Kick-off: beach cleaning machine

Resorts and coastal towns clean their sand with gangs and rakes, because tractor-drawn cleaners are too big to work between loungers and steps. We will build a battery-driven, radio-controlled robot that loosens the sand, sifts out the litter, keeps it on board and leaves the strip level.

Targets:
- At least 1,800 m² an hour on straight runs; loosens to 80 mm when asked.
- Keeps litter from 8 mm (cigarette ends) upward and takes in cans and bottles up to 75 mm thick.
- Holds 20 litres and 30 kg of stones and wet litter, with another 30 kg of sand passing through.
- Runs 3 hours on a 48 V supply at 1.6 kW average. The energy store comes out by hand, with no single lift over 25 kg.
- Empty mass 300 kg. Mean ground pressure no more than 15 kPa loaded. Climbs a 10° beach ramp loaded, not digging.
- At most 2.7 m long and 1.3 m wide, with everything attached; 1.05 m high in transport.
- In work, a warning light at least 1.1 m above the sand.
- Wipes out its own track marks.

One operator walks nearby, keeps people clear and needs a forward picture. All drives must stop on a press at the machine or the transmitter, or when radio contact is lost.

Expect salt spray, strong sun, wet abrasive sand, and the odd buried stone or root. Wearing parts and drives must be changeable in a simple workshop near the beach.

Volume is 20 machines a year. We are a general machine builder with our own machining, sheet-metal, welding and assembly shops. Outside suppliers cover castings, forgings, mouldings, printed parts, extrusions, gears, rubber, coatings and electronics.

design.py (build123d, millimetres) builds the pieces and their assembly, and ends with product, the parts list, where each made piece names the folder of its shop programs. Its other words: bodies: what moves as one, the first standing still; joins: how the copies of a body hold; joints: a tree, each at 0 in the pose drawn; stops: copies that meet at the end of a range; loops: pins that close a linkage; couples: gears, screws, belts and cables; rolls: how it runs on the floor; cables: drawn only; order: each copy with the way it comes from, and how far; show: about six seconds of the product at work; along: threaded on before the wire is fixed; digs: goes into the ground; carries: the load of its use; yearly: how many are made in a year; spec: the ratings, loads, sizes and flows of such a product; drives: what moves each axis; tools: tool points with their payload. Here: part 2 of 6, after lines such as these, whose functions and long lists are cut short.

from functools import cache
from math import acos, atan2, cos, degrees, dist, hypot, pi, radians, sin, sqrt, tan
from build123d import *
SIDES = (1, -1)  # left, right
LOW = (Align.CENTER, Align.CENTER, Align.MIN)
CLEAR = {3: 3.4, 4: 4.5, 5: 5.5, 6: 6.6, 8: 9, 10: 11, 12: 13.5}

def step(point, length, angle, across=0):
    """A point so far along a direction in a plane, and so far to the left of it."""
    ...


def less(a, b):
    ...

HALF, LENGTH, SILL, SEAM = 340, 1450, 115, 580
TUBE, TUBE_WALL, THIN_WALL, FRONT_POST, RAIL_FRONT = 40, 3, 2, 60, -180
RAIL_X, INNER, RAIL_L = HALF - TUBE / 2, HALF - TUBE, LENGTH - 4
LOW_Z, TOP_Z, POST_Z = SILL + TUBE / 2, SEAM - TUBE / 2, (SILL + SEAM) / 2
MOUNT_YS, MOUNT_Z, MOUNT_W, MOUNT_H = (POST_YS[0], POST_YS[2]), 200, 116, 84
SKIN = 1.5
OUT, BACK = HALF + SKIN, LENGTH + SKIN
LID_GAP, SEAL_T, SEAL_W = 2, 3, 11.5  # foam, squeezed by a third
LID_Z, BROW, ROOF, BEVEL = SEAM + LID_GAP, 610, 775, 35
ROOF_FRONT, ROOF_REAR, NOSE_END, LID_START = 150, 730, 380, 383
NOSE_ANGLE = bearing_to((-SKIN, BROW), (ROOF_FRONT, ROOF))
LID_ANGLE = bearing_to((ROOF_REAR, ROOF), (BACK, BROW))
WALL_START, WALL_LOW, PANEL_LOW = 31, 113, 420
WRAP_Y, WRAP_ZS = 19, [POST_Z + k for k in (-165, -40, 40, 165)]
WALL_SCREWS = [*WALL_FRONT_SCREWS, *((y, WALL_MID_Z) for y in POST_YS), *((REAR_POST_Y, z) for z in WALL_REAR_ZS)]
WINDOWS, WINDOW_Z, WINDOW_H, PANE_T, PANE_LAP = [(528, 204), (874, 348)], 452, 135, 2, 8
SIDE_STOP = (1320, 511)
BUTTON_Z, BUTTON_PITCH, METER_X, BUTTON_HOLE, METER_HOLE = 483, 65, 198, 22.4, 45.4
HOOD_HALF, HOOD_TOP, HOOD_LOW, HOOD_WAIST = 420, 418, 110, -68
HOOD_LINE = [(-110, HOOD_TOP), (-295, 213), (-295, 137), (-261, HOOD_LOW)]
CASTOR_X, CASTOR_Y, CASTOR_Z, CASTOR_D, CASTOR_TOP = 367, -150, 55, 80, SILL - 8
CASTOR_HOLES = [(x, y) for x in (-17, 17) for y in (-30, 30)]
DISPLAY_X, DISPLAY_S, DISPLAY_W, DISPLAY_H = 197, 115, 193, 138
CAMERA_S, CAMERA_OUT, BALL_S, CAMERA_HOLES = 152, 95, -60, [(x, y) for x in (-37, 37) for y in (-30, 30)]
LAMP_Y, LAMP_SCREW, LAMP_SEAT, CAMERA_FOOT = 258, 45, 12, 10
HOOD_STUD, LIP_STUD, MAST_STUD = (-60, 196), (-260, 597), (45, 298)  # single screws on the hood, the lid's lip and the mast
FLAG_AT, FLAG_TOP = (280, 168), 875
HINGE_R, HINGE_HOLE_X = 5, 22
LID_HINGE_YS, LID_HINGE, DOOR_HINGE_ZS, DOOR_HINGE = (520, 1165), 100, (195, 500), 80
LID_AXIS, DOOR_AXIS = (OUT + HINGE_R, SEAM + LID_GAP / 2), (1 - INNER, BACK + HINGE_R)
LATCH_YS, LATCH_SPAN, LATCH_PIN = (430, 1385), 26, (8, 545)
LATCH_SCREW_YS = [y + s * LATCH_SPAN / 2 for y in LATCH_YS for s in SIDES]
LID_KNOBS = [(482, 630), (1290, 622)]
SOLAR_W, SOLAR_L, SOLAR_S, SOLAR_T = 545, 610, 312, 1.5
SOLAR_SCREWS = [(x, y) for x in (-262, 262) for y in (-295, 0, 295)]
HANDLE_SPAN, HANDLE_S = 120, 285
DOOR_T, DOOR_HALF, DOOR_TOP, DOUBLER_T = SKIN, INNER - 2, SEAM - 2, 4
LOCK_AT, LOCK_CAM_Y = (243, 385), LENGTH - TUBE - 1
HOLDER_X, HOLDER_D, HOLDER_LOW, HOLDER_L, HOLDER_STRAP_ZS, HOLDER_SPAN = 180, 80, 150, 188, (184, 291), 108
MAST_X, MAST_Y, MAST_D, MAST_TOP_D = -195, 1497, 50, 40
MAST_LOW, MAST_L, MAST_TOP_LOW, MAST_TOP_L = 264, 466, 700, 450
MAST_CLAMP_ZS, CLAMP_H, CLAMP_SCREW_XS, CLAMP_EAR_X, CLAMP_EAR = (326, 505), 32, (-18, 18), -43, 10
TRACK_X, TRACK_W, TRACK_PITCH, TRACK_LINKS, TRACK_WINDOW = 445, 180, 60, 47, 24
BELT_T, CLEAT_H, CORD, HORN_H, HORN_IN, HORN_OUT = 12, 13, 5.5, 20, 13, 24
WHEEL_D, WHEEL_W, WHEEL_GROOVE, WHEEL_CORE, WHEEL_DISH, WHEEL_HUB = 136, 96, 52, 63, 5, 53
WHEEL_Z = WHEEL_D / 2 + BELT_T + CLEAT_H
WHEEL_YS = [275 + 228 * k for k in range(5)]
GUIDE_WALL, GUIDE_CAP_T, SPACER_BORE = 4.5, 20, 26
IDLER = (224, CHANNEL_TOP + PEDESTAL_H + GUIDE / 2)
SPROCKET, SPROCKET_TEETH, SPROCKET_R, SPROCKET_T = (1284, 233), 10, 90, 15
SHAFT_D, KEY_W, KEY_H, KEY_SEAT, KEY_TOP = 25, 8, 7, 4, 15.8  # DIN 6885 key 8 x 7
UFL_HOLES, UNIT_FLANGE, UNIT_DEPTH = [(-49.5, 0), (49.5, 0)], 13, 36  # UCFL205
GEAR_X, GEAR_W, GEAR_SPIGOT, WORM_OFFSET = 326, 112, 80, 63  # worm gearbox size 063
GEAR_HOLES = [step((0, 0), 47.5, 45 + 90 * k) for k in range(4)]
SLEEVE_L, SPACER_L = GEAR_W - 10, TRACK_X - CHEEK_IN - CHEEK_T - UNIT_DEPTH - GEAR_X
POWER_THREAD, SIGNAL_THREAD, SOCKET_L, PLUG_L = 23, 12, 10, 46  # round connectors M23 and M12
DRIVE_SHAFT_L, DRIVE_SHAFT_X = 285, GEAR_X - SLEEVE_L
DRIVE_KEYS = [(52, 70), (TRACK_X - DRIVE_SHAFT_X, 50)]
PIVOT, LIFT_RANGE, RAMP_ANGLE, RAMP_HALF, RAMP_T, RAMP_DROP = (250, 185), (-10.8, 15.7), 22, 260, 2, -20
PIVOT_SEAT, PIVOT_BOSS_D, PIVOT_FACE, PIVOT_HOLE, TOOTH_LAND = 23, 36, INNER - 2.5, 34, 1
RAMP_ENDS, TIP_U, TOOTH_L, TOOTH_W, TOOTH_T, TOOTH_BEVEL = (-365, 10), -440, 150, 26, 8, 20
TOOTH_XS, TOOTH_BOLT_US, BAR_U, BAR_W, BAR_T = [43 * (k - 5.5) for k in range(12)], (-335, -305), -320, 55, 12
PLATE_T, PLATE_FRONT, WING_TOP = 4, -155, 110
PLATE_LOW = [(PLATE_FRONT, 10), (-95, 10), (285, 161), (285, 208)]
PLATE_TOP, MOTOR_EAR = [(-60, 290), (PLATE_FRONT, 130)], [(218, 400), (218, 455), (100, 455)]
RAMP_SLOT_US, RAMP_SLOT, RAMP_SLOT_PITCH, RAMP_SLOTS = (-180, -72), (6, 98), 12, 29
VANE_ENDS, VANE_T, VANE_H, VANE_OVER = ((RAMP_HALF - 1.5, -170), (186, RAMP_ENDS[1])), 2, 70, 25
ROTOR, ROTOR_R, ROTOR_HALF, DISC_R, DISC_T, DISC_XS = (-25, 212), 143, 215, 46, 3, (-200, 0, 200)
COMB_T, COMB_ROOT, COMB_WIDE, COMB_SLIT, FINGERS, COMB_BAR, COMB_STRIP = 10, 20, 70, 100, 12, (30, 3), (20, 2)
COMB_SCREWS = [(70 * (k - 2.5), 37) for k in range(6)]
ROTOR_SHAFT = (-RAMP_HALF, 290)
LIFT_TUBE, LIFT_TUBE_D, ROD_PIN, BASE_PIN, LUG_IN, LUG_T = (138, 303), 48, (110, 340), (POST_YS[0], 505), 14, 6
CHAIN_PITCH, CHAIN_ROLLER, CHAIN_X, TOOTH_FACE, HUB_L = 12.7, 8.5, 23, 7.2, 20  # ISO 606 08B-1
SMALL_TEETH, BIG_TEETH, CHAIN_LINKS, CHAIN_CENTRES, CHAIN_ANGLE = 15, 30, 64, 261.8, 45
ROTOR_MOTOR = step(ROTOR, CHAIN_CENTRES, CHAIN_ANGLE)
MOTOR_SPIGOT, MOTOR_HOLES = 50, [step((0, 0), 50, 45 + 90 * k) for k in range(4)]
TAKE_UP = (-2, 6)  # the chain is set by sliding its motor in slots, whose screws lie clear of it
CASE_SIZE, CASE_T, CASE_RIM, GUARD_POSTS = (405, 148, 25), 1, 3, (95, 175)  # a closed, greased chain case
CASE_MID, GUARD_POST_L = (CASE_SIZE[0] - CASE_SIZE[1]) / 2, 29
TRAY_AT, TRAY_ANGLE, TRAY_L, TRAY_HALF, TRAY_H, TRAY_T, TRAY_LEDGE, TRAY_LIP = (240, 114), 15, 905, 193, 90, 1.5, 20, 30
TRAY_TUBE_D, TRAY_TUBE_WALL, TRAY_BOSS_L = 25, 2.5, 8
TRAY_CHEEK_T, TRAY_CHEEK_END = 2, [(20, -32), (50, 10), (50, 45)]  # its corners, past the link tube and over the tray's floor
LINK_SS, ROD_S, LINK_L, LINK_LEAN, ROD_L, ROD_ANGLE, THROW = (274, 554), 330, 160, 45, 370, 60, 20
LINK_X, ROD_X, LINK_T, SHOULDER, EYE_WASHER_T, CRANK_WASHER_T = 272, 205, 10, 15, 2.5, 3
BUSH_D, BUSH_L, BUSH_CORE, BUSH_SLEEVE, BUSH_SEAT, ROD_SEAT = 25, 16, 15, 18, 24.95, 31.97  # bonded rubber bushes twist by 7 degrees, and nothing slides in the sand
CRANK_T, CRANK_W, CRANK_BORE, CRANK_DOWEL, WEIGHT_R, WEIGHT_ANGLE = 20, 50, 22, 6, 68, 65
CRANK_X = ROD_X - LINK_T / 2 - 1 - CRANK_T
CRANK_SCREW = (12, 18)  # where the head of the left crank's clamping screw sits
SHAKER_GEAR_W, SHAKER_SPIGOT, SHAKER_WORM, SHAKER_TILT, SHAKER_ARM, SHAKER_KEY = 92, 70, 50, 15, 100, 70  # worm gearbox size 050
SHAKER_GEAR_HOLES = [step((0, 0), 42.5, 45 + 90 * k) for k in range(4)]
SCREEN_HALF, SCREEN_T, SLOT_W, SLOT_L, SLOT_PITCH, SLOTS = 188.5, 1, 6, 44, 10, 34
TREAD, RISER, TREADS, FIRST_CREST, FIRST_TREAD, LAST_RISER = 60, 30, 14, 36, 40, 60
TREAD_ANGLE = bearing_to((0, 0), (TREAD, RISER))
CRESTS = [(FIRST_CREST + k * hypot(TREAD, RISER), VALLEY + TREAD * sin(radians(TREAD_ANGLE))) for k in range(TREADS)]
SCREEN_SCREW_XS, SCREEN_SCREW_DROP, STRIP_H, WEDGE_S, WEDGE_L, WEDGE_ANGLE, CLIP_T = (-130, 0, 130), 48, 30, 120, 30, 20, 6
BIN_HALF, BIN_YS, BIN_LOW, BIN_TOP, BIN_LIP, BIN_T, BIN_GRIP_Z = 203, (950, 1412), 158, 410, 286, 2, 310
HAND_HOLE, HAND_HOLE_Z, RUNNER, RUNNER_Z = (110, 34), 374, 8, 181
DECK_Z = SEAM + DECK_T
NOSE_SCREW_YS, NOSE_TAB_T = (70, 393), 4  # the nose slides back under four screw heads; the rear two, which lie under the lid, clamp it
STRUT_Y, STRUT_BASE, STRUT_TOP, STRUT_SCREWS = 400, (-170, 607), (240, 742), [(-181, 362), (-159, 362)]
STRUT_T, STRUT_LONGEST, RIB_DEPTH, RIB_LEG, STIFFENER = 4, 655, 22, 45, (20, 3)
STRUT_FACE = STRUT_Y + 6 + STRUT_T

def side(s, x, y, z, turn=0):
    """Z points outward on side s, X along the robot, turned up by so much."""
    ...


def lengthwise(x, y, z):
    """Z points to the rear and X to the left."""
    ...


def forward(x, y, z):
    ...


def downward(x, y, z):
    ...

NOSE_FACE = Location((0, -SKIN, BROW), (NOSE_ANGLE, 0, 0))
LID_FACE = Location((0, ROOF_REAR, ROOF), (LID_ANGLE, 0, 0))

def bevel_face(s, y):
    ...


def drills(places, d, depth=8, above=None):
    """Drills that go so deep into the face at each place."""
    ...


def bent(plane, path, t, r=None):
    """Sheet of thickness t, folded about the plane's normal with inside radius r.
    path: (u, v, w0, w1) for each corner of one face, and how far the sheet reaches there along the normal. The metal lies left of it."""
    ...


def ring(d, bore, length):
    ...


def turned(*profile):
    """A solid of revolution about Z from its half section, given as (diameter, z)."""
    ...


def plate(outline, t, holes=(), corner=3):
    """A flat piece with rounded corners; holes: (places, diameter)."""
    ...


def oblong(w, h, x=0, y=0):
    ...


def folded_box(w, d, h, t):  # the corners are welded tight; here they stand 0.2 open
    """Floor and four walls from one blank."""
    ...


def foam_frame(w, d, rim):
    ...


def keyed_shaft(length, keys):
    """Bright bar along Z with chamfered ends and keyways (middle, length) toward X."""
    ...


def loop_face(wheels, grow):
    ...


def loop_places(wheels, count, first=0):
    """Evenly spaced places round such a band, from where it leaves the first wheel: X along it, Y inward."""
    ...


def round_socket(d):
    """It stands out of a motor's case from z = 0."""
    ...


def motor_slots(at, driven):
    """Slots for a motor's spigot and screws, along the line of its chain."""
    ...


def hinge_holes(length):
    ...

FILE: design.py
def make_drive_shaft():
    with BuildPart() as shaft:
        add(keyed_shaft(DRIVE_SHAFT_L, DRIVE_KEYS))
        add(drills([downward(0, 0, 0)], 10, 22), mode=Mode.SUBTRACT)
    return shaft.part


def make_shaft_spacer():
    return ring(32, SPACER_BORE, SPACER_L)


MOTOR_SOCKETS = [side(-1, WORM_OFFSET + 57, y, -GEAR_W / 2) for y in (264, 222)]  # power, and brake with Hall sensors


TRACK_WHEELS = [(centre, r + CORD) for centre, r in ((SPROCKET, SPROCKET_R), (IDLER, WHEEL_D / 2), ((WHEEL_YS[0], WHEEL_Z), WHEEL_D / 2), ((WHEEL_YS[-1], WHEEL_Z), WHEEL_D / 2))]


def make_rubber_track():
    tread, edge = CORD - BELT_T, TRACK_W / 2
    with BuildPart() as cleat:
        with BuildSketch(Plane.XZ.offset(-tread - 3)):
            Polygon((-9, 14), (13, 14), (20, 50), (20, edge), (-14, edge), (-14, 50), align=None)
        extrude(amount=CLEAT_H + 3, taper=14)
    with BuildPart() as horn:
        with BuildSketch(Plane.XY.offset(HORN_IN)):
            Polygon((-12, CORD - 3), (12, CORD - 3), (5, CORD + HORN_H), (-5, CORD + HORN_H), align=None)
        extrude(amount=HORN_OUT - HORN_IN)
    with BuildPart() as track:
        with BuildSketch():
            add(loop_face(TRACK_WHEELS, -tread))
            add(loop_face(TRACK_WHEELS, -CORD), mode=Mode.SUBTRACT)
        extrude(amount=edge, both=True)
        links, between = (loop_places(TRACK_WHEELS, TRACK_LINKS, first) for first in (0, 0.5))
        add([*(place * Pos(0, 0, -0.5) * cleat.part for place in links), *(place * Rot(0, 180, 0) * Pos(0, 0, -0.5) * cleat.part for place in between),
             *(place * Rot(0, turn, 0) * horn.part for place in between for turn in (0, 180))])
        with Locations(*links):
            Box(32, 2 * BELT_T + 4, TRACK_WINDOW, mode=Mode.SUBTRACT)
        split(bisect_by=Plane.XZ, keep=Keep.BOTTOM)
    return track.part


def make_track_gearmotor():
    with BuildPart() as unit:  # Z is the output's axis, either face can be mounted, the motor stands along Y
        with BuildSketch(Plane.XY.offset(-GEAR_W)):
            with Locations((-15, 0)):
                RectangleRounded(174, 144, 24)
        extrude(amount=GEAR_W)
        with Locations((0, 0, -GEAR_W / 2)):
            Cylinder(GEAR_SPIGOT / 2, GEAR_W + 6)
        worm = Plane((-WORM_OFFSET, 72, -GEAR_W / 2), (1, 0, 0), (0, 1, 0))
        with BuildSketch(worm):
            Circle(36)
        extrude(amount=22)
        with BuildSketch(worm.offset(20)):
            RectangleRounded(110, 110, 18)
        extrude(amount=150)
        with BuildSketch(worm.offset(170)):  # brake and Hall sensors
            Circle(50)
        extrude(amount=42)
        add([MOTOR_SOCKETS[0] * round_socket(POWER_THREAD), MOTOR_SOCKETS[1] * round_socket(SIGNAL_THREAD)])
        Cylinder(20, 3 * GEAR_W, mode=Mode.SUBTRACT)
        add(drills([face for p in GEAR_HOLES for face in (Pos(*p), downward(*p, -GEAR_W))], 8, 16), mode=Mode.SUBTRACT)
    return unit.part


# ---------------------------------------------------------------- intake

def intake_side(motor):
    inside = RAMP_HALF
    with BuildPart() as piece:
        with BuildSketch(Plane.YZ.offset(inside)) as face:
            Polygon(*PLATE_LOW, *(MOTOR_EAR if motor else [(165, 342)]), *PLATE_TOP, align=None)
            fillet([v for v in face.vertices() if v.X > PLATE_FRONT + 1], 15)
            add(loop_face([(ROTOR, 15), ((PLATE_FRONT - 20, ROTOR[1]), 15)], 0), mode=Mode.SUBTRACT)
            with Locations(*[(ROTOR[0], ROTOR[1] + k) for k, _ in UFL_HOLES]):
                Circle(CLEAR[10] / 2, mode=Mode.SUBTRACT)
            if motor:
                add(motor_slots(ROTOR_MOTOR, ROTOR), mode=Mode.SUBTRACT)
        extrude(amount=PLATE_T, dir=(1, 0, 0))
        root, low = (inside, PLATE_FRONT - 16), PLATE_LOW[0][1]
        add(bent(Plane.XY, [(inside, PLATE_FRONT, low, WING_TOP), (*root, low, WING_TOP), (*step(root, 108, -38), 42, WING_TOP)], PLATE_T, 6.5))
    return piece.part


def make_left_intake_side():
    return intake_side(True)


def make_right_intake_side():
    return mirror(intake_side(False), Plane.YZ)


TOOTH_BOLTS = [(x, u) for x in TOOTH_XS for u in TOOTH_BOLT_US]


def make_ramp():
    with BuildPart() as ramp:
        add(plate(oblong(2 * RAMP_HALF, RAMP_ENDS[1] - RAMP_ENDS[0], 0, sum(RAMP_ENDS) / 2), RAMP_T, [(TOOTH_BOLTS, CLEAR[8])], 0))
        with BuildSketch():  # sand that falls short drains away here
            with Locations(*[(0, u) for u in RAMP_SLOT_US]), GridLocations(RAMP_SLOT_PITCH, 0, RAMP_SLOTS, 1):
                Rectangle(*RAMP_SLOT)
        extrude(amount=RAMP_T, mode=Mode.SUBTRACT)
    return ramp.part


def make_guide_vane():  # it narrows the stream to the sieve's width
    length = dist(*VANE_ENDS) + VANE_OVER
    return plate([(0, 0), (length, 0), (length, VANE_H), (90, VANE_H), (0, 8)], VANE_T, corner=2)


def make_tooth_bar():
    with BuildPart() as bar:
        Box(2 * RAMP_HALF, BAR_W, BAR_T)
        with Locations(*[(x, u - BAR_U, BAR_T / 2) for x, u in TOOTH_BOLTS]):
            Hole(4)
    return bar.part


def make_tooth():
    with BuildPart() as tooth:
        line = [(-8, 0), (8, 0), (TOOTH_W / 2, 50), (TOOTH_W / 2, TOOTH_L), (-TOOTH_W / 2, TOOTH_L), (-TOOTH_W / 2, 50)]
        add(plate(line, TOOTH_T, [([(0, u - TIP_U) for u in TOOTH_BOLT_US], CLEAR[8])], 0))
        with BuildSketch(Plane.YZ):
            Polygon((0, TOOTH_LAND), step((0, TOOTH_LAND), 30, TOOTH_BEVEL), (0, 15), align=None)
        extrude(amount=TOOTH_W, both=True, mode=Mode.SUBTRACT)
    return tooth.part


def make_lift_tube():
    return ring(LIFT_TUBE_D, LIFT_TUBE_D - 6, 2 * RAMP_HALF)


def make_lift_lever():
    pin = less(ROD_PIN, LIFT_TUBE)
    with BuildPart() as lever:
        with BuildSketch():
            add(loop_face([((0, 0), LIFT_TUBE_D / 2 + 10), (pin, 17)], 0))
            Circle(LIFT_TUBE_D / 2 + 0.15, mode=Mode.SUBTRACT)
            with Locations(pin):
                Circle(6.15, mode=Mode.SUBTRACT)
        extrude(amount=LUG_T)
    return lever.part


PIVOT_BOSS = PIVOT_FACE - RAMP_HALF - PLATE_T


def make_pivot_boss():
    return turned((16, 0), (PIVOT_BOSS_D, 0), (PIVOT_BOSS_D, PIVOT_BOSS - 1), (PIVOT_BOSS_D - 2, PIVOT_BOSS), (16, PIVOT_BOSS))


def make_pivot_gusset():
    return plate([(0, -120), (8, -120), (PIVOT_BOSS - 2, -15), (PIVOT_BOSS - 2, 15), (0, 15)], PLATE_T, corner=2)


def make_chain_guard():
    with BuildPart() as guard:
        add(folded_box(*CASE_SIZE, CASE_T))
        add(drills([Pos(x - CASE_MID, 0) for x in GUARD_POSTS], CLEAR[6], 3), mode=Mode.SUBTRACT)
    return guard.part


def make_guard_back():  # about the rotor's axis, X along the chain; the bearing's bolts hold it
    holes = [([(0, 0)], SHAFT_D + 1), ([step((0, 0), k, 90 - CHAIN_ANGLE) for k, _ in UFL_HOLES], CLEAR[10]), ([(x, 0) for x in GUARD_POSTS], 22),
             ([(CHAIN_CENTRES + sum(TAKE_UP) / 2, 0)], 120)]
    return plate(oblong(CASE_SIZE[0] + 2 * CASE_RIM, CASE_SIZE[1] + 2 * CASE_RIM, CASE_MID), CASE_T, holes, 5)


def make_guard_gasket():
    return foam_frame(CASE_SIZE[0] + 2 * CASE_RIM, CASE_SIZE[1] + 2 * CASE_RIM, 8)


def make_guard_post():
    return ring(16, 6, GUARD_POST_L)


def make_pivot_bush():
    return turned((20.05, -1.5), (30, -1.5), (30, 0), (PIVOT_SEAT + 0.06, 0), (PIVOT_SEAT + 0.06, 20), (20.05, 20))


ROTOR_KEYS = [(RAMP_HALF + CHAIN_X - 6 - ROTOR_SHAFT[0], 18)]


def make_rotor_shaft():
    return keyed_shaft(ROTOR_SHAFT[1] - ROTOR_SHAFT[0], ROTOR_KEYS)


def make_rotor_disc():
    with BuildPart() as disc:
        with BuildSketch():
            Circle(DISC_R)
            Circle(SHAFT_D / 2 + 0.1, mode=Mode.SUBTRACT)
            with PolarLocations(0, 4):  # each notch backs a comb's bar
                Polygon((COMB_ROOT, -COMB_T / 2 - COMB_BAR[1]), (DISC_R, -COMB_T / 2 - COMB_BAR[1]), (DISC_R, COMB_ROOT), (COMB_ROOT, COMB_ROOT), align=None, mode=Mode.SUBTRACT)
        extrude(amount=DISC_T / 2, both=True)
    return disc.part


def make_comb():
    half = RAMP_HALF - 5
    edge = [(ROTOR_HALF, COMB_ROOT + 2), (ROTOR_HALF, COMB_WIDE), (half, COMB_WIDE), (half, ROTOR_R)]
    with BuildPart() as comb:
        add(plate([*edge, *[(-x, r) for x, r in edge[::-1]]], COMB_T, [(COMB_SCREWS, 7.5)]))
        with BuildSketch(), Locations((0, ROTOR_R)), GridLocations(2 * half / FINGERS, 0, FINGERS - 1, 1):
            SlotOverall(2 * (ROTOR_R - COMB_SLIT), 5, rotation=90)
        extrude(amount=COMB_T, mode=Mode.SUBTRACT)
    return comb.part


def make_comb_bar():
    return plate(oblong(2 * ROTOR_HALF, COMB_BAR[0], 0, COMB_ROOT + COMB_BAR[0] / 2), COMB_BAR[1], [(COMB_SCREWS, CLEAR[6])])


def make_comb_strip():
    return plate(oblong(2 * ROTOR_HALF, COMB_STRIP[0], 0, COMB_SCREWS[0][1]), COMB_STRIP[1], [(COMB_SCREWS, CLEAR[6])])


ROTOR_SOCKET = side(1, 47, 0, -180)


def make_planetary_gearmotor():
    with BuildPart() as unit:  # the mounting face lies at z = 0
        add(turned((0, -75), (88, -75), (88, 0), (MOTOR_SPIGOT, 0), (MOTOR_SPIGOT, 3), (0, 3)))
        for z, length in ((0, 16), (-75, 120)):
            with BuildSketch(Plane.XY.offset(z)):
                RectangleRounded(90, 90, 8)
            extrude(amount=-length)
        add(drills([Pos(0, 0)], 20.1, 20), mode=Mode.SUBTRACT)
        add(ROTOR_SOCKET * round_socket(POWER_THREAD))
        add(drills([Pos(*p) for p in MOTOR_HOLES], 6, 14), mode=Mode.SUBTRACT)
    return unit.part


def make_planetary_output():
    with BuildPart() as shaft:
        add(turned((0, -19.9), (20, -19.9), (20, 29), (18, 30), (0, 30)))
        with Locations((10, 0, 17)):
            Box(5, 6, 18)
    return shaft.part


ACTUATOR_SOCKET = downward(47, 55, -34)


def make_actuator():
    with BuildPart() as case:  # along X from the rear eye; the motor hangs under the tube
        with BuildSketch():
            with Locations((12, 0)):
                SlotCenterToCenter(24, 28)
            Circle(6.05, mode=Mode.SUBTRACT)
        extrude(amount=LUG_IN - 0.5, both=True)
        with BuildSketch(Plane.YZ.offset(27)):
            add(loop_face([((0, 0), 22), ((55, 0), 32)], 0))
        extrude(amount=40)
        with BuildSketch(Plane.YZ.offset(67)):
            RectangleRounded(42, 42, 10)
        extrude(amount=190)
        with BuildSketch(Plane.YZ.offset(67)), Locations((55, 0)):
            Circle(30)
        extrude(amount=115)
        add(ACTUATOR_SOCKET * round_socket(SIGNAL_THREAD))
        add(drills([side(1, 257, 0, 0)], 25.1, 180), mode=Mode.SUBTRACT)
    return case.part


def make_actuator_rod():
    with BuildPart() as rod:  # from the front eye back along X
        with Locations(side(1, 13 - 210, 0, 0)):
            Cylinder(12.5, 210, align=LOW)
        Cylinder(6.05, 30, mode=Mode.SUBTRACT)
    return rod.part


# ---------------------------------------------------------------- sieve, shaker and bin

SCREEN_SEAT = step(CRESTS[-1], SCREEN_SCREW_DROP, TREAD_ANGLE - 90, -SCREEN_T)  # under the last riser, where the screws hold it on the tray's lip
SCREEN_SCREWS = [Location((x, *SCREEN_SEAT), (TREAD_ANGLE - 90, 0, 0)) for x in SCREEN_SCREW_XS]


def make_sieve_tray():
    fold = step(SCREEN_SEAT, (TRAY_T - SCREEN_SEAT[1]) / cos(radians(TREAD_ANGLE)), TREAD_ANGLE + 90)
    leg = [(TRAY_H, 100, TRAY_L - 45), (48, 76, TRAY_L), (10, 0, TRAY_L), (0, 0, TRAY_L)]
    bands = [5, *sorted((*LINK_SS, ROD_S)), TRAY_L + 5]
    with BuildPart() as tray:
        add(bent(Plane.XZ, [(x, z, -rear, -front) for x, rows in ((-TRAY_HALF, leg), (TRAY_HALF, leg[::-1])) for z, front, rear in rows], TRAY_T))
        add(bent(Plane.YZ, [(*p, TRAY_LEDGE - TRAY_HALF - 10, TRAY_HALF - TRAY_LEDGE + 10) for p in (step(fold, TRAY_LIP, TREAD_ANGLE - 90), fold, (TRAY_L - 5, TRAY_T))], TRAY_T))
        with BuildSketch():
            for front, rear in zip(bands, bands[1:]):
                with Locations((0, (front + rear) / 2)):
                    RectangleRounded(2 * (TRAY_HALF - TRAY_LEDGE), rear - front - 20, 12)
        extrude(amount=TRAY_T, mode=Mode.SUBTRACT)
        add(drills(SCREEN_SCREWS, 8.7, 3), mode=Mode.SUBTRACT)
    return tray.part


def make_screen():
    stairs = [step(CRESTS[0], -FIRST_TREAD, TREAD_ANGLE), *(p for crest in CRESTS[:-1] for p in (crest, step(crest, RISER, TREAD_ANGLE - 90))),
              CRESTS[-1], step(CRESTS[-1], LAST_RISER, TREAD_ANGLE - 90)]
    with BuildPart() as screen:
        add(bent(Plane.YZ, [(*p, -SCREEN_HALF, SCREEN_HALF) for p in stairs[::-1]], SCREEN_T))
        with Locations(*[Location((0, *step(crest, -TREAD / 2, TREAD_ANGLE)), (TREAD_ANGLE, 0, 0)) for crest in CRESTS[1:]]), GridLocations(SLOT_PITCH, 0, SLOTS, 1):
            Box(SLOT_W, SLOT_L, 4 * SCREEN_T, mode=Mode.SUBTRACT)
        add(drills(SCREEN_SCREWS, CLEAR[6] + 0.4, 3), mode=Mode.SUBTRACT)
    return screen.part


def make_screen_side():
    wedge = step((WEDGE_S, STRIP_H), WEDGE_L, WEDGE_ANGLE)
    return plate([(0, 0), (TRAY_L, 0), (TRAY_L, STRIP_H), (wedge[0], STRIP_H), wedge, (WEDGE_S, STRIP_H), (44, STRIP_H), (0, 9)], SCREEN_T, corner=0)


def make_screen_clip():
    low, high = (step((WEDGE_S, STRIP_H), k, WEDGE_ANGLE) for k in (4, WEDGE_L + 4))
    return plate([low, high, (high[0], high[1] + 12), (low[0], high[1] + 12)], CLIP_T, corner=2)


def make_tray_cheek():  # welded round its rim and round each cross tube, it leads the push of rods and links into the tray's wall
    front, rear = LINK_SS
    outline = [*((rear + past, h) for past, h in TRAY_CHEEK_END), *((front - past, h) for past, h in TRAY_CHEEK_END[::-1])]
    return plate(outline, TRAY_CHEEK_T, [([(s, -TRAY_TUBE_D / 2) for s in (*LINK_SS, ROD_S)], TRAY_TUBE_D + 0.2)], corner=10)


def tray_tube(x):
    return ring(TRAY_TUBE_D, TRAY_TUBE_D - 2 * TRAY_TUBE_WALL, 2 * (x - BUSH_SLEEVE / 2 - TRAY_BOSS_L))


def make_link_tube():
    return tray_tube(LINK_X)


def make_rod_tube():
    return tray_tube(ROD_X)


def make_tray_boss():
    spigot = TRAY_TUBE_D - 2 * TRAY_TUBE_WALL - 0.2
    return turned((10, -20), (spigot - 1, -20), (spigot, -19.5), (spigot, -TRAY_BOSS_L), (TRAY_TUBE_D, -TRAY_BOSS_L), (TRAY_TUBE_D, -1), (TRAY_TUBE_D - 2, 0), (10, 0))


def make_sieve_link():
    with BuildPart() as link:
        with BuildSketch():
            with Locations((LINK_L / 2, 0)):
                SlotCenterToCenter(LINK_L, 38)
                SlotOverall(LINK_L - 44, 18, mode=Mode.SUBTRACT)
            with Locations((0, 0), (LINK_L, 0)):
                Circle(BUSH_SEAT / 2, mode=Mode.SUBTRACT)
        extrude(amount=LINK_T)
    return link.part


def make_connecting_rod():  # the big eye is 32 P7, the seat of a 6201 bearing in aluminium
    with BuildPart() as rod:
        with BuildSketch():
            add(loop_face([((0, 0), 19), ((ROD_L, 0), 24)], 0))
            add(loop_face([((36, 0), 9), ((ROD_L - 44, 0), 13)], 0), mode=Mode.SUBTRACT)
            Circle(BUSH_SEAT / 2, mode=Mode.SUBTRACT)
            with Locations((ROD_L, 0)):
                Circle(ROD_SEAT / 2, mode=Mode.SUBTRACT)
        extrude(amount=LINK_T)
    return rod.part


SHAKER_HALF = CRANK_X + CRANK_T
SHAKER_KEYS = [(SHAKER_HALF, SHAKER_KEY)]


def make_shaker_shaft():
    length = 2 * SHAKER_HALF
    pressed, clamped = ([(0, 0), (seat - 2, 0), (seat, 1), (seat, CRANK_T), (SHAFT_D - 1, CRANK_T), (SHAFT_D, CRANK_T + 0.5)] for seat in (CRANK_BORE + 0.04, CRANK_BORE))
    with BuildPart() as shaft:
        add(turned(*pressed, *[(d, length - z) for d, z in clamped[::-1]]))
        with BuildSketch(Plane((SHAFT_D / 2 - KEY_SEAT, 0, SHAKER_HALF), (0, 0, 1), (1, 0, 0))):
            SlotOverall(SHAKER_KEY, KEY_W)
        extrude(amount=KEY_H, mode=Mode.SUBTRACT)
        add(drills([lengthwise(0, 0, CRANK_T / 2)], CRANK_DOWEL - 0.02, SHAFT_D), mode=Mode.SUBTRACT)
        add(Pos(0, 0, length - CRANK_T / 2) * crank_key(), mode=Mode.SUBTRACT)
    return shaft.part


def crank_blank():  # the sector is its counterweight
    half, tip = CRANK_W / 2, THROW + 14
    heel = -half / tan(radians(WEIGHT_ANGLE))
    with BuildPart() as crank:
        with BuildSketch() as face:
            with BuildLine():
                rim = CenterArc((0, 0), WEIGHT_R, 180 - WEIGHT_ANGLE, 2 * WEIGHT_ANGLE)
                Polyline(rim @ 1, (heel, -half), (14, -half), (tip, -11), (tip, 11), (14, half), (heel, half), rim @ 0)
            make_face()
            fillet(face.vertices(), 5)
            Circle(CRANK_BORE / 2, mode=Mode.SUBTRACT)
            with Locations((THROW, 0)):
                Circle(5, mode=Mode.SUBTRACT)
        extrude(amount=CRANK_T)
    return crank.part


def make_crank():  # it is pressed on to the shaft's shoulder and dowelled
    with BuildPart() as crank:
        add(crank_blank())
        add(drills([lengthwise(0, 0, CRANK_T / 2)], CRANK_DOWEL - 0.02, CRANK_W), mode=Mode.SUBTRACT)
    return crank.part


@cache
def crank_key():  # 6 x 6 x 16, on the counterweight's side of the shaft
    with BuildPart() as piece:
        with BuildSketch(Plane((3.5 - CRANK_BORE / 2, 0, 0), (0, 0, 1), (-1, 0, 0))):
            SlotOverall(16, 6)
        extrude(amount=6)
    return piece.part


def make_clamped_crank():  # it slides on to the shaft's other end; its screw sits in a cut-off corner and closes the slit
    x, y = CRANK_SCREW
    with BuildPart() as crank:
        add(crank_blank())
        with BuildSketch():
            Rectangle(CRANK_BORE / 2 + 2.8, 6, align=(Align.MAX, Align.CENTER))
            Rectangle(2, CRANK_W, align=(Align.CENTER, Align.MIN))
            with Locations((x, y - 6)):
                Rectangle(CRANK_W, CRANK_W, align=(Align.MIN, Align.MIN))
        extrude(amount=CRANK_T, both=True, mode=Mode.SUBTRACT)
        for d, depth in ((6, 28), (CLEAR[6], x)):
            add(drills([side(1, x, y, CRANK_T / 2)], d, depth), mode=Mode.SUBTRACT)
    return crank.part


SHAKER_SOCKET = lengthwise(-185, 32 - SHAKER_WORM, -SHAKER_GEAR_W / 2)


def make_shaker_gearmotor():
    with BuildPart() as unit:  # Z is the output's axis, the motor lies along -X
        with BuildSketch(Plane.XY.offset(-SHAKER_GEAR_W)):
            with Locations((0, -12)):
                RectangleRounded(120, 144, 20)
        extrude(amount=SHAKER_GEAR_W)
        with Locations((0, 0, -SHAKER_GEAR_W / 2)):
            Cylinder(SHAKER_SPIGOT / 2, SHAKER_GEAR_W + 6)
        with BuildSketch(Plane.YZ.offset(-40)), Locations((-SHAKER_WORM, -SHAKER_GEAR_W / 2)):
            RectangleRounded(60, 60, 8)
        extrude(amount=-180)
        add(SHAKER_SOCKET * round_socket(POWER_THREAD))
        Cylinder(20, 3 * SHAKER_GEAR_W, mode=Mode.SUBTRACT)
        add(drills([downward(*p, -SHAKER_GEAR_W) for p in SHAKER_GEAR_HOLES], 8, 16), mode=Mode.SUBTRACT)
    return unit.part


def make_bin():  # its four corner seams are welded; here they stand 3 open
    (front, rear), high, lip, relief = BIN_YS, BIN_TOP - BIN_LOW, BIN_LIP - BIN_LOW, 2 * BIN_T + 1
    length = rear - front
    leg = [(high, 150, length - BIN_T), (lip, 50, length - BIN_T), (lip - 2, BIN_T, length - BIN_T), (12, BIN_T, length - BIN_T), (6, relief, length - relief), (0, relief, length - relief)]
    with BuildPart() as tub:
        add(bent(Plane.XZ, [(x, z, -y1, -y0) for x, rows in ((-BIN_HALF, leg), (BIN_HALF, leg[::-1])) for z, y0, y1 in [(z, y0 + 0.3, y1 - 0.3) for z, y0, y1 in rows]], BIN_T))
        add(bent(Plane.YZ, [(y, z, relief - BIN_HALF, BIN_HALF - relief) for y, z in ((0, lip), (0, 0), (length, 0), (length, high))], BIN_T))
        with BuildSketch():  # sand drains through the floor
            with Locations((0, length / 2)), GridLocations(30, 130, 12, 3):
                Rectangle(4, 100)
        extrude(amount=BIN_T, mode=Mode.SUBTRACT)
        add(drills([lengthwise(s * HANDLE_SPAN / 2, length, BIN_GRIP_Z - BIN_LOW) for s in SIDES], CLEAR[6], 3), mode=Mode.SUBTRACT)
        with BuildSketch(Plane.YZ), Locations((length / 2, HAND_HOLE_Z - BIN_LOW)):  # it is carried by these, over the middle of its load
            SlotOverall(*HAND_HOLE)
        extrude(amount=BIN_HALF, both=True, mode=Mode.SUBTRACT)
    return tub.part


def make_bin_runner():
    with BuildPart() as runner:
        Box(RUNNER, RUNNER, BIN_YS[1] - BIN_YS[0] - 10)
    return runner.part


def make_hand_liner():
    (length, high), lip = HAND_HOLE, 2
    with BuildPart() as liner:
        for z, t, grow in ((0, lip, 10), (-BIN_T, BIN_T, 0), (-BIN_T - lip, lip, 4)):
            with BuildSketch(Plane.XY.offset(z)):
                SlotOverall(length + grow, high + grow)
                SlotOverall(length - 6, high - 6, mode=Mode.SUBTRACT)
            extrude(amount=t)
    return liner.part


# ---------------------------------------------------------------- skin, about the robot's origin

def side_wall(s):
    with BuildPart() as wall:
        add(bent(Plane.XY, [(x, y, WALL_LOW, SEAM) for x, y in ((OUT, WALL_START), (OUT, BACK), (INNER, BACK))], SKIN))
        with BuildSketch(Plane.YZ.offset(HALF)):  # it is lowered over the track mounts and the drive shaft
            with Locations(*[(y, WALL_LOW) for y in MOUNT_YS]):
                RectangleRounded(MOUNT_W + 14, 2 * (MOUNT_Z + MOUNT_H / 2 + 7 - WALL_LOW), 8)
            add(loop_face([(SPROCKET, 17), ((SPROCKET[0], 0), 17)], 0))
            for places, d in ((WALL_SCREWS, CLEAR[6]), ([(y, TOP_Z) for y in LATCH_SCREW_YS], CLEAR[4]), ([PIVOT], PIVOT_HOLE)):
                with Locations(*places):
                    Circle(d / 2)
            if s > 0:
                with Locations(SIDE_STOP):
                    Circle(BUTTON_HOLE / 2)
                with Locations(*[(y + k, LID_AXIS[1] - HINGE_HOLE_X) for y in LID_HINGE_YS for k in hinge_holes(LID_HINGE)]):
                    Circle(CLEAR[5] / 2)
            else:
                for y, length in WINDOWS:
                    with Locations((y, WINDOW_Z)):
                        RectangleRounded(length, WINDOW_H, 4)
        extrude(amount=SKIN, dir=(1, 0, 0), mode=Mode.SUBTRACT)
        if s < 0:
            add(drills([lengthwise(HINGE_HOLE_X - DOOR_AXIS[0], BACK, z + k) for z in DOOR_HINGE_ZS for k in hinge_holes(DOOR_HINGE)], CLEAR[5]), mode=Mode.SUBTRACT)
    return wall.part


def make_left_wall():
    return side_wall(1)


def make_right_wall():
    return mirror(side_wall(-1), Plane.YZ)


def make_wall_plug():  # the intake's pivot screw comes out through its hole, behind the track
    d = PIVOT_HOLE
    return turned((0, 1.5), (d + 3, 1.5), (d + 5, 0), (d, 0), (d, -SKIN), (d + 3, -SKIN), (d - 1, -SKIN - 2), (d - 4, -SKIN - 2), (d - 4, 0), (0, 0))


def make_short_pane():
    return plate(oblong(WINDOWS[0][1] + 2 * PANE_LAP, WINDOW_H + 2 * PANE_LAP), PANE_T, corner=6)


def make_long_pane():
    return plate(oblong(WINDOWS[1][1] + 2 * PANE_LAP, WINDOW_H + 2 * PANE_LAP), PANE_T, corner=6)


PANEL_SCREW_ZS = (WRAP_ZS[3], TOP_Z)


def make_front_panel():
    with BuildPart() as panel:
        add(bent(Plane.XY, [(x, y, PANEL_LOW, SEAM) for x, y in ((-OUT, WALL_START - 1), (-OUT, -SKIN), (OUT, -SKIN), (OUT, WALL_START - 1))], SKIN))
        with BuildSketch(Plane.XZ), Locations((0, BUTTON_Z)):
            with GridLocations(BUTTON_PITCH, 0, 5, 1):
                Circle(BUTTON_HOLE / 2)
            with GridLocations(2 * METER_X, 0, 2, 1):
                Rectangle(METER_HOLE, METER_HOLE)
        extrude(amount=SKIN, mode=Mode.SUBTRACT)
        add(drills([side(s, OUT, WRAP_Y, z) for s in SIDES for z in PANEL_SCREW_ZS], CLEAR[6]), mode=Mode.SUBTRACT)
    return panel.part


def make_hood():
    inside = HOOD_HALF - SKIN
    path = [(-SKIN, HOOD_TOP, OUT + 9), (HOOD_WAIST - 1, HOOD_TOP, inside), *((y, z, inside) for y, z in HOOD_LINE)]
    with BuildPart() as hood:
        add(bent(Plane.YZ, [(y, z, -x, x) for y, z, x in path], SKIN))
        add(drills([forward(HOOD_STUD[0], HOOD_LINE[1][0], HOOD_STUD[1])], CLEAR[5], 3), mode=Mode.SUBTRACT)
    return hood.part


def hood_cheek():
    root = HOOD_WAIST - 12
    with BuildPart() as cheek:
        with BuildSketch(Plane.YZ.offset(HOOD_HALF - SKIN)):
            Polygon((root, HOOD_LOW), (root, HOOD_TOP), *HOOD_LINE, align=None)
        extrude(amount=SKIN, dir=(1, 0, 0))
        add(bent(Plane.XY, [(x, y, HOOD_LOW, HOOD_TOP) for x, y in ((HOOD_HALF, root), (HOOD_HALF, HOOD_WAIST), (OUT, 9), (OUT, WALL_START - 1))], SKIN))
        add(drills([side(1, OUT, WRAP_Y, z) for z in WRAP_ZS[:3]], CLEAR[6], 3), mode=Mode.SUBTRACT)
    return cheek.part


def make_left_hood_cheek():
    return hood_cheek()


def make_right_hood_cheek():
    return mirror(hood_cheek(), Plane.YZ)


def make_castor_fork():
    drop = CASTOR_Z - CASTOR_TOP
    with BuildPart() as fork:
        add(Pos(0, 0, -2.5) * plate(oblong(50, 78), 2.5, [(CASTOR_HOLES, CLEAR[6])], 5))
        for s in SIDES:
            with BuildSketch(Plane.YZ.offset(s * 16.25)):
                Polygon((-21, -2), (-11, drop - 10), (11, drop - 10), (21, -2), align=None)
            extrude(amount=1.25, both=True)
        add(side(1, 0, 0, drop) * turned((0, -22), (13, -22), (13, -17), (8, -17), (8, 17), (13, 17), (13, 22), (0, 22)))
    return fork.part


def make_castor_wheel():
    half = [(8.1, 14.8), (24, 14.8), (28, 9), (CASTOR_D - 22, 9), (CASTOR_D - 18, 13), (CASTOR_D - 6, 13), (CASTOR_D, 8)]
    return turned(*half, *[(d, -z) for d, z in half[::-1]])


def under_slope(start, angle, z):
    """Where the inner face of a sloping panel lies at that height."""
    return start[0] + (z - start[1] + SKIN / cos(radians(angle))) / tan(radians(angle))


def roof_line(inset):
    """The section of nose and lid so far inside their skin, from over the left seal to over the right."""
    back = inset * tan(radians(22.5))
    half = [(OUT - inset, LID_Z + NOSE_TAB_T), (OUT - inset, ROOF - BEVEL - back), (OUT - BEVEL - back, ROOF - inset)]
    return half + [(-x, z) for x, z in half[::-1]]


def roof_shell(ends, roof):
    """Two walls, two bevels and the roof; ends gives the front and rear edge at each height, roof those of the flat top."""
    wall = [(x, z, *ends(z)) for x, z in ((OUT, LID_Z), (OUT, BROW - 2), (OUT, ROOF - BEVEL), (OUT - BEVEL, ROOF), (OUT - BEVEL - 1.5, ROOF))] + [(OUT - BEVEL - 2.5, ROOF, *roof)]
    return bent(Plane.XZ, [(s * x, z, -rear, -front) for s, rows in ((1, wall), (-1, wall[::-1])) for x, z, front, rear in rows], SKIN)


def make_nose_shell():
    with BuildPart() as shell:
        add(roof_shell(lambda z: (max(under_slope((-SKIN, BROW), NOSE_ANGLE, z) + 0.1, 0.1), NOSE_END) if z > BROW else (0.7, NOSE_END), (ROOF_FRONT + 1.3, NOSE_END)))
        add(drills([bevel_face(s, LAMP_Y + k) for s in SIDES for k in (-LAMP_SCREW, LAMP_SCREW)], CLEAR[4], 3), mode=Mode.SUBTRACT)
        add(drills([*(bevel_face(s, LAMP_Y) for s in SIDES), Pos(*FLAG_AT, ROOF)], CLEAR[6], 3), mode=Mode.SUBTRACT)
    return shell.part


def make_nose_panel():
    knee = -SKIN + (ROOF - BEVEL - BROW) / tan(radians(NOSE_ANGLE))
    path = [(ROOF_FRONT, ROOF, OUT - BEVEL), (knee, ROOF - BEVEL, OUT), (-SKIN, BROW, OUT), (-SKIN, LID_Z, OUT)]
    with BuildPart() as panel:
        add(bent(Plane.YZ, [(y, z, -x, x) for y, z, x in path], SKIN))
        with BuildSketch(Plane(NOSE_FACE)):
            with Locations((DISPLAY_X, DISPLAY_S), (-DISPLAY_X, DISPLAY_S)):
                RectangleRounded(DISPLAY_W - 14, DISPLAY_H - 14, 3)
            with Locations((0, CAMERA_S)):
                Circle(8)
                with Locations(*CAMERA_HOLES):
                    Circle(CLEAR[4] / 2)
        extrude(amount=-SKIN, mode=Mode.SUBTRACT)
    return panel.part


def make_nose_tab():  # about its screw
    wall = HALF - RAIL_X
    with BuildPart() as tab:
        add(plate([(wall, -56), (wall, -22), (11, -22), (11, 8), (-11, 8), (-11, -36), (4, -56)], NOSE_TAB_T, corner=1.5))
        with BuildSketch():
            add(loop_face([((0, 0), 4.2), ((0, 20), 4.2)], 0))
            Polygon((0, 0), (8, 10), (-8, 10), align=None)
        extrude(amount=NOSE_TAB_T, mode=Mode.SUBTRACT)
    return tab.part


def make_seam_seal():  # it is stuck inside the nose, and the lid's edge squeezes its bulb
    with BuildPart() as seal:
        for inset, front, rear in ((0, NOSE_END, LID_START + 1.2), (SKIN, NOSE_END - 8, NOSE_END + 1)):
            add(bent(Plane.XZ, [(x, z, -rear, -front) for x, z in roof_line(inset)], 4 - inset, SKIN))
    return seal.part


def make_display_bezel():
    with BuildPart() as bezel:
        with BuildSketch():
            RectangleRounded(DISPLAY_W + 14, DISPLAY_H + 14, 12)
            RectangleRounded(DISPLAY_W + 0.6, DISPLAY_H + 0.6, 6, mode=Mode.SUBTRACT)
        extrude(amount=4)
    return bezel.part


def make_display():
    with BuildPart() as display:
        add(plate(oblong(DISPLAY_W, DISPLAY_H), 3, corner=6))
        add(Pos(0, 0, -28) * plate(oblong(DISPLAY_W - 15, DISPLAY_H - 15), 28, corner=3))
    return display.part


def make_display_clip():
    with BuildPart() as clip:
        with BuildSketch():
            RectangleRounded(DISPLAY_W - 3, DISPLAY_H - 3, 6)
            RectangleRounded(DISPLAY_W - 15, DISPLAY_H - 15, 3, mode=Mode.SUBTRACT)
        extrude(amount=8)
    return clip.part

def make_camera_base():
    with BuildPart() as base:  # Z stands out of the nose, Y points up its slope
        add(plate(oblong(92, 84), CAMERA_FOOT, [(CAMERA_HOLES, CLEAR[4])], 12))
        for z, w, h, y in ((CAMERA_FOOT, 62, 66, 0), (CAMERA_OUT - 30, 54, 42, 6)):
            with BuildSketch(Plane.XY.offset(z)), Locations((0, y)):
                RectangleRounded(w, h, 14)
        loft()
        with BuildSketch(Plane.XY.offset(CAMERA_OUT)):
            with BuildLine():
                Polyline((22, 34), (0, 34), (0, -17), (55, -17), (55, -2))
                RadiusArc((55, -2), (22, 34), -42)
            make_face()
        revolve(axis=Axis((0, 0, CAMERA_OUT), (0, 1, 0)))
        for s in SIDES:
            add(lengthwise(s * 52, -2, CAMERA_OUT + 3) * turned((0, 0), (13, 0), (13, 24), (10, 28), (8, 106), (5, 109), (0, 109)))
        add(drills([lengthwise(0, -17, CAMERA_OUT)], 30.2, 1, 12), mode=Mode.SUBTRACT)
    return base.part


def make_camera_yoke():
    with BuildPart() as yoke:  # about the ball's middle; it pans about Y
        with BuildSketch():
            with BuildLine():
                Polyline((0, -52), (0, -BALL_S - 5.1), (15, -BALL_S - 5.1), (15, -BALL_S - 17.1), (54, -BALL_S - 17.1), (52, 0))
                RadiusArc((52, 0), (0, -52), 52)
            make_face()
        revolve(axis=Axis.Y)
        Sphere(44.1, mode=Mode.SUBTRACT)
        with Locations((0, -20, 0)):
            Box(66, 96, 130, mode=Mode.SUBTRACT)
    return yoke.part


def make_camera_ball():
    with BuildPart() as ball:
        Sphere(44)
        with Locations((0, 0, 33)):
            Cylinder(40, 20, align=LOW, mode=Mode.SUBTRACT)
    return ball.part


def make_camera_lens():
    with BuildPart() as lens:
        Cylinder(27, 1.5, align=LOW)
        Cylinder(9, 4, align=LOW)
        with PolarLocations(18, 6):
            Cylinder(3.5, 2.5, align=LOW)
    return lens.part


def make_marker_lamp():
    with BuildPart() as lamp:
        for z, a, b in ((0, 23, 72), (5, 23, 71), (15, 19, 61), (22, 12.5, 42), (25.5, 5, 18)):
            with BuildSketch(Plane.XY.offset(z)):
                Ellipse(b, a, rotation=90)
        loft()
        for d, depth in ((CLEAR[4], LAMP_SEAT + 1), (8.5, 0)):
            add(drills([Pos(0, k, LAMP_SEAT) for k in (-LAMP_SCREW, LAMP_SCREW)], d, depth, 15), mode=Mode.SUBTRACT)
    return lamp.part


def make_flag_staff():
    top = FLAG_TOP - ROOF
    return turned((0, -12), (6, -12), (6, 0), (16, 0), (14, 8), (5, 10), (5, top - 3), (2, top), (0, top))


def make_flag():
    return plate([(0, 0), (125, -8), (125, 52), (0, 82)], 0.5, corner=1)


def make_lid_shell():
    knobs, hinges = [(s, y, z) for s in SIDES for y, z in LID_KNOBS], [y + k for y in LID_HINGE_YS for k in hinge_holes(LID_HINGE)]
    with BuildPart() as shell:
        add(roof_shell(lambda z: (LID_START, under_slope((BACK, BROW), LID_ANGLE, z) - 0.4 if z > BROW else LENGTH - 0.6), (LID_START, ROOF_REAR - 0.5)))
        add(drills([side(s, OUT, y, z) for s, y, z in knobs], CLEAR[6], 3), mode=Mode.SUBTRACT)
        add(drills([side(1, OUT, y, LID_AXIS[1] + HINGE_HOLE_X) for y in hinges], CLEAR[5], 3), mode=Mode.SUBTRACT)
    return shell.part


SOLAR_LEAD, AERIAL_AT = (215, -250), (182, 595)
SOLAR_HOLES = [(SOLAR_SCREWS, CLEAR[4]), ([(s * HANDLE_SPAN / 2, HANDLE_S) for s in SIDES], CLEAR[6]), ([SOLAR_LEAD], 10)]


def make_lid_panel():
    knee = BACK + (ROOF - BEVEL - BROW) / tan(radians(LID_ANGLE))
    path = [(BACK, LID_Z, OUT), (BACK, BROW, OUT), (knee, ROOF - BEVEL, OUT), (ROOF_REAR, ROOF, OUT - BEVEL)]
    with BuildPart() as panel:
        add(bent(Plane.YZ, [(y, z, -x, x) for y, z, x in path], SKIN))
        with BuildSketch(Plane(LID_FACE)), Locations((0, SOLAR_S - 10)):
            RectangleRounded(SOLAR_W - 75, SOLAR_L - 80, 15)
        extrude(amount=-SKIN, mode=Mode.SUBTRACT)
        for places, d in SOLAR_HOLES[:2]:
            add(drills([LID_FACE * Pos(x, SOLAR_S + y) for x, y in places], d, 3), mode=Mode.SUBTRACT)
        add(drills([lengthwise(AERIAL_AT[0] + 55, BACK, AERIAL_AT[1])], 6, 3), mode=Mode.SUBTRACT)
        add(drills([lengthwise(LIP_STUD[0], BACK, LIP_STUD[1])], CLEAR[5], 3), mode=Mode.SUBTRACT)
    return panel.part


def make_solar_frame():
    return plate(oblong(SOLAR_W, SOLAR_L), SOLAR_T, SOLAR_HOLES, 6)


def make_solar_panel():
    return plate(oblong(SOLAR_W - 32, SOLAR_L - 48, 0, -14), 3, corner=4)


def make_handle():
    with BuildPart() as handle:
        with BuildLine(Plane.XZ) as bow:
            FilletPolyline((-HANDLE_SPAN / 2, 0), (-HANDLE_SPAN / 2, 28), (HANDLE_SPAN / 2, 28), (HANDLE_SPAN / 2, 0), radius=14)
        with BuildSketch(), Locations((-HANDLE_SPAN / 2, 0)):
            Circle(6)
        sweep(path=bow.line)
        add(drills([Pos(s * HANDLE_SPAN / 2, 0) for s in SIDES], 6, 1, 11), mode=Mode.SUBTRACT)
    return handle.part


@cache
def hinge_leaf(length, s):
    """The pin lies along Z. s = -1 is the fixed leaf with the pin, s = 1 the leaf that swings."""
    with BuildPart() as leaf:
        with BuildSketch(Plane.XZ.offset(HINGE_R)):
            with Locations((s * 17.5, 0)):
                RectangleRounded(35, length, 3)
            with Locations(*[(s * HINGE_HOLE_X, k) for k in hinge_holes(length)]):
                Circle(CLEAR[5] / 2, mode=Mode.SUBTRACT)
        extrude(amount=-2.5)
        Cylinder(HINGE_R, length)
        with Locations(*[(0, 0, k * length / 5) for k in ((-1, 1) if s < 0 else (-2, 0, 2))]):
            Box(11, 11, length / 5 + 0.2, mode=Mode.SUBTRACT)
        Cylinder(2.5 if s < 0 else 2.55, length, mode=Mode.ADD if s < 0 else Mode.SUBTRACT)
    return leaf.part


def make_latch_base():
    with BuildPart() as base:  # about the lever's pin, which lies along Y; X points outward
        with Locations((0.75 - LATCH_PIN[0], 0, 12)):
            Box(1.5, 35, 38)
        with Locations((-2, 8.5, 0), (-2, -8.5, 0)):
            Box(12, 3, 9)
        with Locations(lengthwise(0, 0, 0)):
            Cylinder(1.5, 20)
        add(drills([side(1, -LATCH_PIN[0], s * LATCH_SPAN / 2, TOP_Z - LATCH_PIN[1]) for s in SIDES], CLEAR[4], 3), mode=Mode.SUBTRACT)
    return base.part


def make_latch_lever():  # lever and hook as one
    with BuildPart() as lever:
        with BuildSketch(Plane.XZ):
            Polygon((-3, -3), (3.5, -3), (3.5, 54), (-5, 54), (-5, 51), (0.5, 51), (0.5, 8), (-3, 3), align=None)
            Circle(1.55, mode=Mode.SUBTRACT)
        extrude(amount=6.9, both=True)
    return lever.part


def make_latch_keeper():
    with BuildPart() as keeper:
        with BuildSketch(Plane.XZ):
            Polygon((-8, 41), (-1, 45), (-1, 51), (-6.5, 51), (-6.5, 60), (-8, 60), align=None)
        extrude(amount=8, both=True)
    return keeper.part


def make_side_seal():
    return plate(oblong(SEAL_W, BACK + SKIN), SEAL_T, corner=0)


def make_end_seal():
    return plate(oblong(2 * (OUT - SEAL_W), SEAL_W), SEAL_T, corner=0)


def make_strut_foot():
    with BuildPart() as foot:
        add(bent(Plane.YZ, [(y, z, STRUT_BASE[0] - 22, STRUT_BASE[0] + 22) for y, z in ((STRUT_SCREWS[0][1] - 12, DECK_Z), (STRUT_FACE, DECK_Z), (STRUT_FACE, STRUT_BASE[1] + 14))], STRUT_T))
        add(drills([*(Pos(x, y, DECK_Z) for x, y in STRUT_SCREWS), lengthwise(STRUT_BASE[0], STRUT_FACE, STRUT_BASE[1])], 6.2), mode=Mode.SUBTRACT)
    return foot.part


def make_lid_rib():  # an arch that takes the gas spring's push down to the hinges
    (x, z), outside, inside = STRUT_TOP, roof_line(SKIN), roof_line(SKIN + RIB_DEPTH)
    leg = HALF - RIB_LEG
    return plate([*outside, *inside[:2:-1], (x - 20, inside[3][1]), (x - 14, z - 14), (x + 14, z - 14), (leg, z - 45), (leg, outside[0][1])], STRUT_T, [([STRUT_TOP], 6.2)])


def make_lid_stiffener():  # from the rib's foot along both hinges
    length = LID_HINGE_YS[1] + LID_HINGE / 2 - STRUT_FACE
    return plate(oblong(STIFFENER[0], length, -STIFFENER[0] / 2, length / 2), STIFFENER[1], corner=0)


def make_gas_spring():
    with BuildPart() as tube:  # along X from its eye
        Cylinder(10, 10)
        add(side(1, 0, 0, 0) * turned((0, 8), (8, 8), (8, 24), (22, 28), (22, 330), (10.1, 330), (10.1, 40), (0, 40)))
        Cylinder(4.05, 10, mode=Mode.SUBTRACT)
    return tube.part


def make_gas_spring_rod():
    with BuildPart() as rod:
        Cylinder(10, 10)
        add(side(-1, 0, 0, 0) * turned((0, 8), (8, 8), (10, 14), (10, 385), (0, 385)))
        Cylinder(4.05, 10, mode=Mode.SUBTRACT)
    return rod.part


# ---------------------------------------------------------------- door and mast

HOLDER_SCREWS = [(HOLDER_X + s * HOLDER_SPAN / 2, z) for z in HOLDER_STRAP_ZS for s in SIDES]
CLAMP_SCREWS = [(MAST_X + x, z) for z in MAST_CLAMP_ZS for x in CLAMP_SCREW_XS]
DOOR_HINGE_SCREWS = [(DOOR_AXIS[0] + HINGE_HOLE_X, z + k) for z in DOOR_HINGE_ZS for k in hinge_holes(DOOR_HINGE)]
DOOR_LEAD = (MAST_X, MAST_LOW - 22)


def make_door():
    low, high = SILL + TUBE + 5, SEAM - TUBE - 5
    with BuildPart() as door:
        add(bent(Plane.XY, [(x, y, low, high) for x, y in ((DOOR_HALF - 2, BACK - 18), (DOOR_HALF - 2, BACK), (2 - DOOR_HALF, BACK), (2 - DOOR_HALF, BACK - 18))], DOOR_T))
        with BuildSketch(Plane.XZ.offset(-BACK)):
            for z0, z1, half in ((WALL_LOW, low - 2, DOOR_HALF), (high + 2, DOOR_TOP, DOOR_HALF), (WALL_LOW, DOOR_TOP, DOOR_HALF - 2 - 2 * DOOR_T)):
                with Locations((0, (z0 + z1) / 2)):
                    Rectangle(2 * half, z1 - z0)
        extrude(amount=DOOR_T)
        for places, d in ((DOOR_HINGE_SCREWS + HOLDER_SCREWS, CLEAR[5]), (CLAMP_SCREWS, CLEAR[6]), ([LOCK_AT], 20.4), ([DOOR_LEAD], 12)):
            add(drills([lengthwise(x, BACK, z) for x, z in places], d, 3), mode=Mode.SUBTRACT)
    return door.part


def make_door_doubler():  # it leads a knock on the mast into the hinges
    near, far, low, high = 9 - DOOR_HALF, MAST_X + 30, SILL + TUBE + 5, SEAM - TUBE - 5
    line = [(near, low), (near + 35, low), (far, DOOR_LEAD[1] - 15), (far, high), (near, high)]
    return plate(line, DOUBLER_T, [(DOOR_HINGE_SCREWS, CLEAR[5]), (CLAMP_SCREWS, CLEAR[6]), ([DOOR_LEAD], 22), ([(near + 62, z) for z in (385, 450)], 52)], 5)


def make_door_lock():
    with BuildPart() as lock:  # Z points out of the door, Y down
        add(plate(oblong(28, 82, 0, -22), 5, corner=5))
        with Locations((0, -34, 5)):
            Box(15, 46, 3, align=LOW)
        add(turned((0, -32), (20, -32), (20, 0), (0, 0)))
        Cylinder(5.05, 80, mode=Mode.SUBTRACT)
    return lock.part


def make_lock_spindle():
    face = LOCK_CAM_Y - BACK
    with BuildPart() as spindle:
        add(turned((0, face), (16, face), (16, -32.1), (10, -32.1), (10, 5.1), (15, 5.1), (15, 8), (0, 8)))
        with Locations((0, 0, face)):
            Box(8, 8, 7)
        add(drills([downward(0, 0, face)], 5, 9), mode=Mode.SUBTRACT)
    return spindle.part


def make_lock_cam():
    with BuildPart() as cam:
        add(plate(oblong(86, 20, 33), 4, corner=8))
        Box(8.1, 8.1, 10, mode=Mode.SUBTRACT)
    return cam.part


def make_holder_tube():
    return ring(HOLDER_D, HOLDER_D - 4, HOLDER_L)


def make_holder_strap():
    r = HOLDER_D / 2
    with BuildPart() as strap:  # about the tube's axis; the door lies at y = -r
        with BuildSketch():
            for grow, mode in ((1.5, Mode.ADD), (0, Mode.SUBTRACT)):
                Circle(r + grow, mode=mode)
                Rectangle(2 * (r + grow), r + 2 - grow, align=(Align.CENTER, Align.MAX), mode=mode)
                if grow:
                    with Locations((0, 0.75 - r)):
                        Rectangle(HOLDER_SPAN + 16, 1.5)
            with Locations((0, -r)):
                Rectangle(3 * r, 4, align=(Align.CENTER, Align.MAX), mode=Mode.SUBTRACT)
        extrude(amount=7, both=True)
        add(drills([lengthwise(s * HOLDER_SPAN / 2, -r, 0) for s in SIDES], CLEAR[5], 3), mode=Mode.SUBTRACT)
    return strap.part
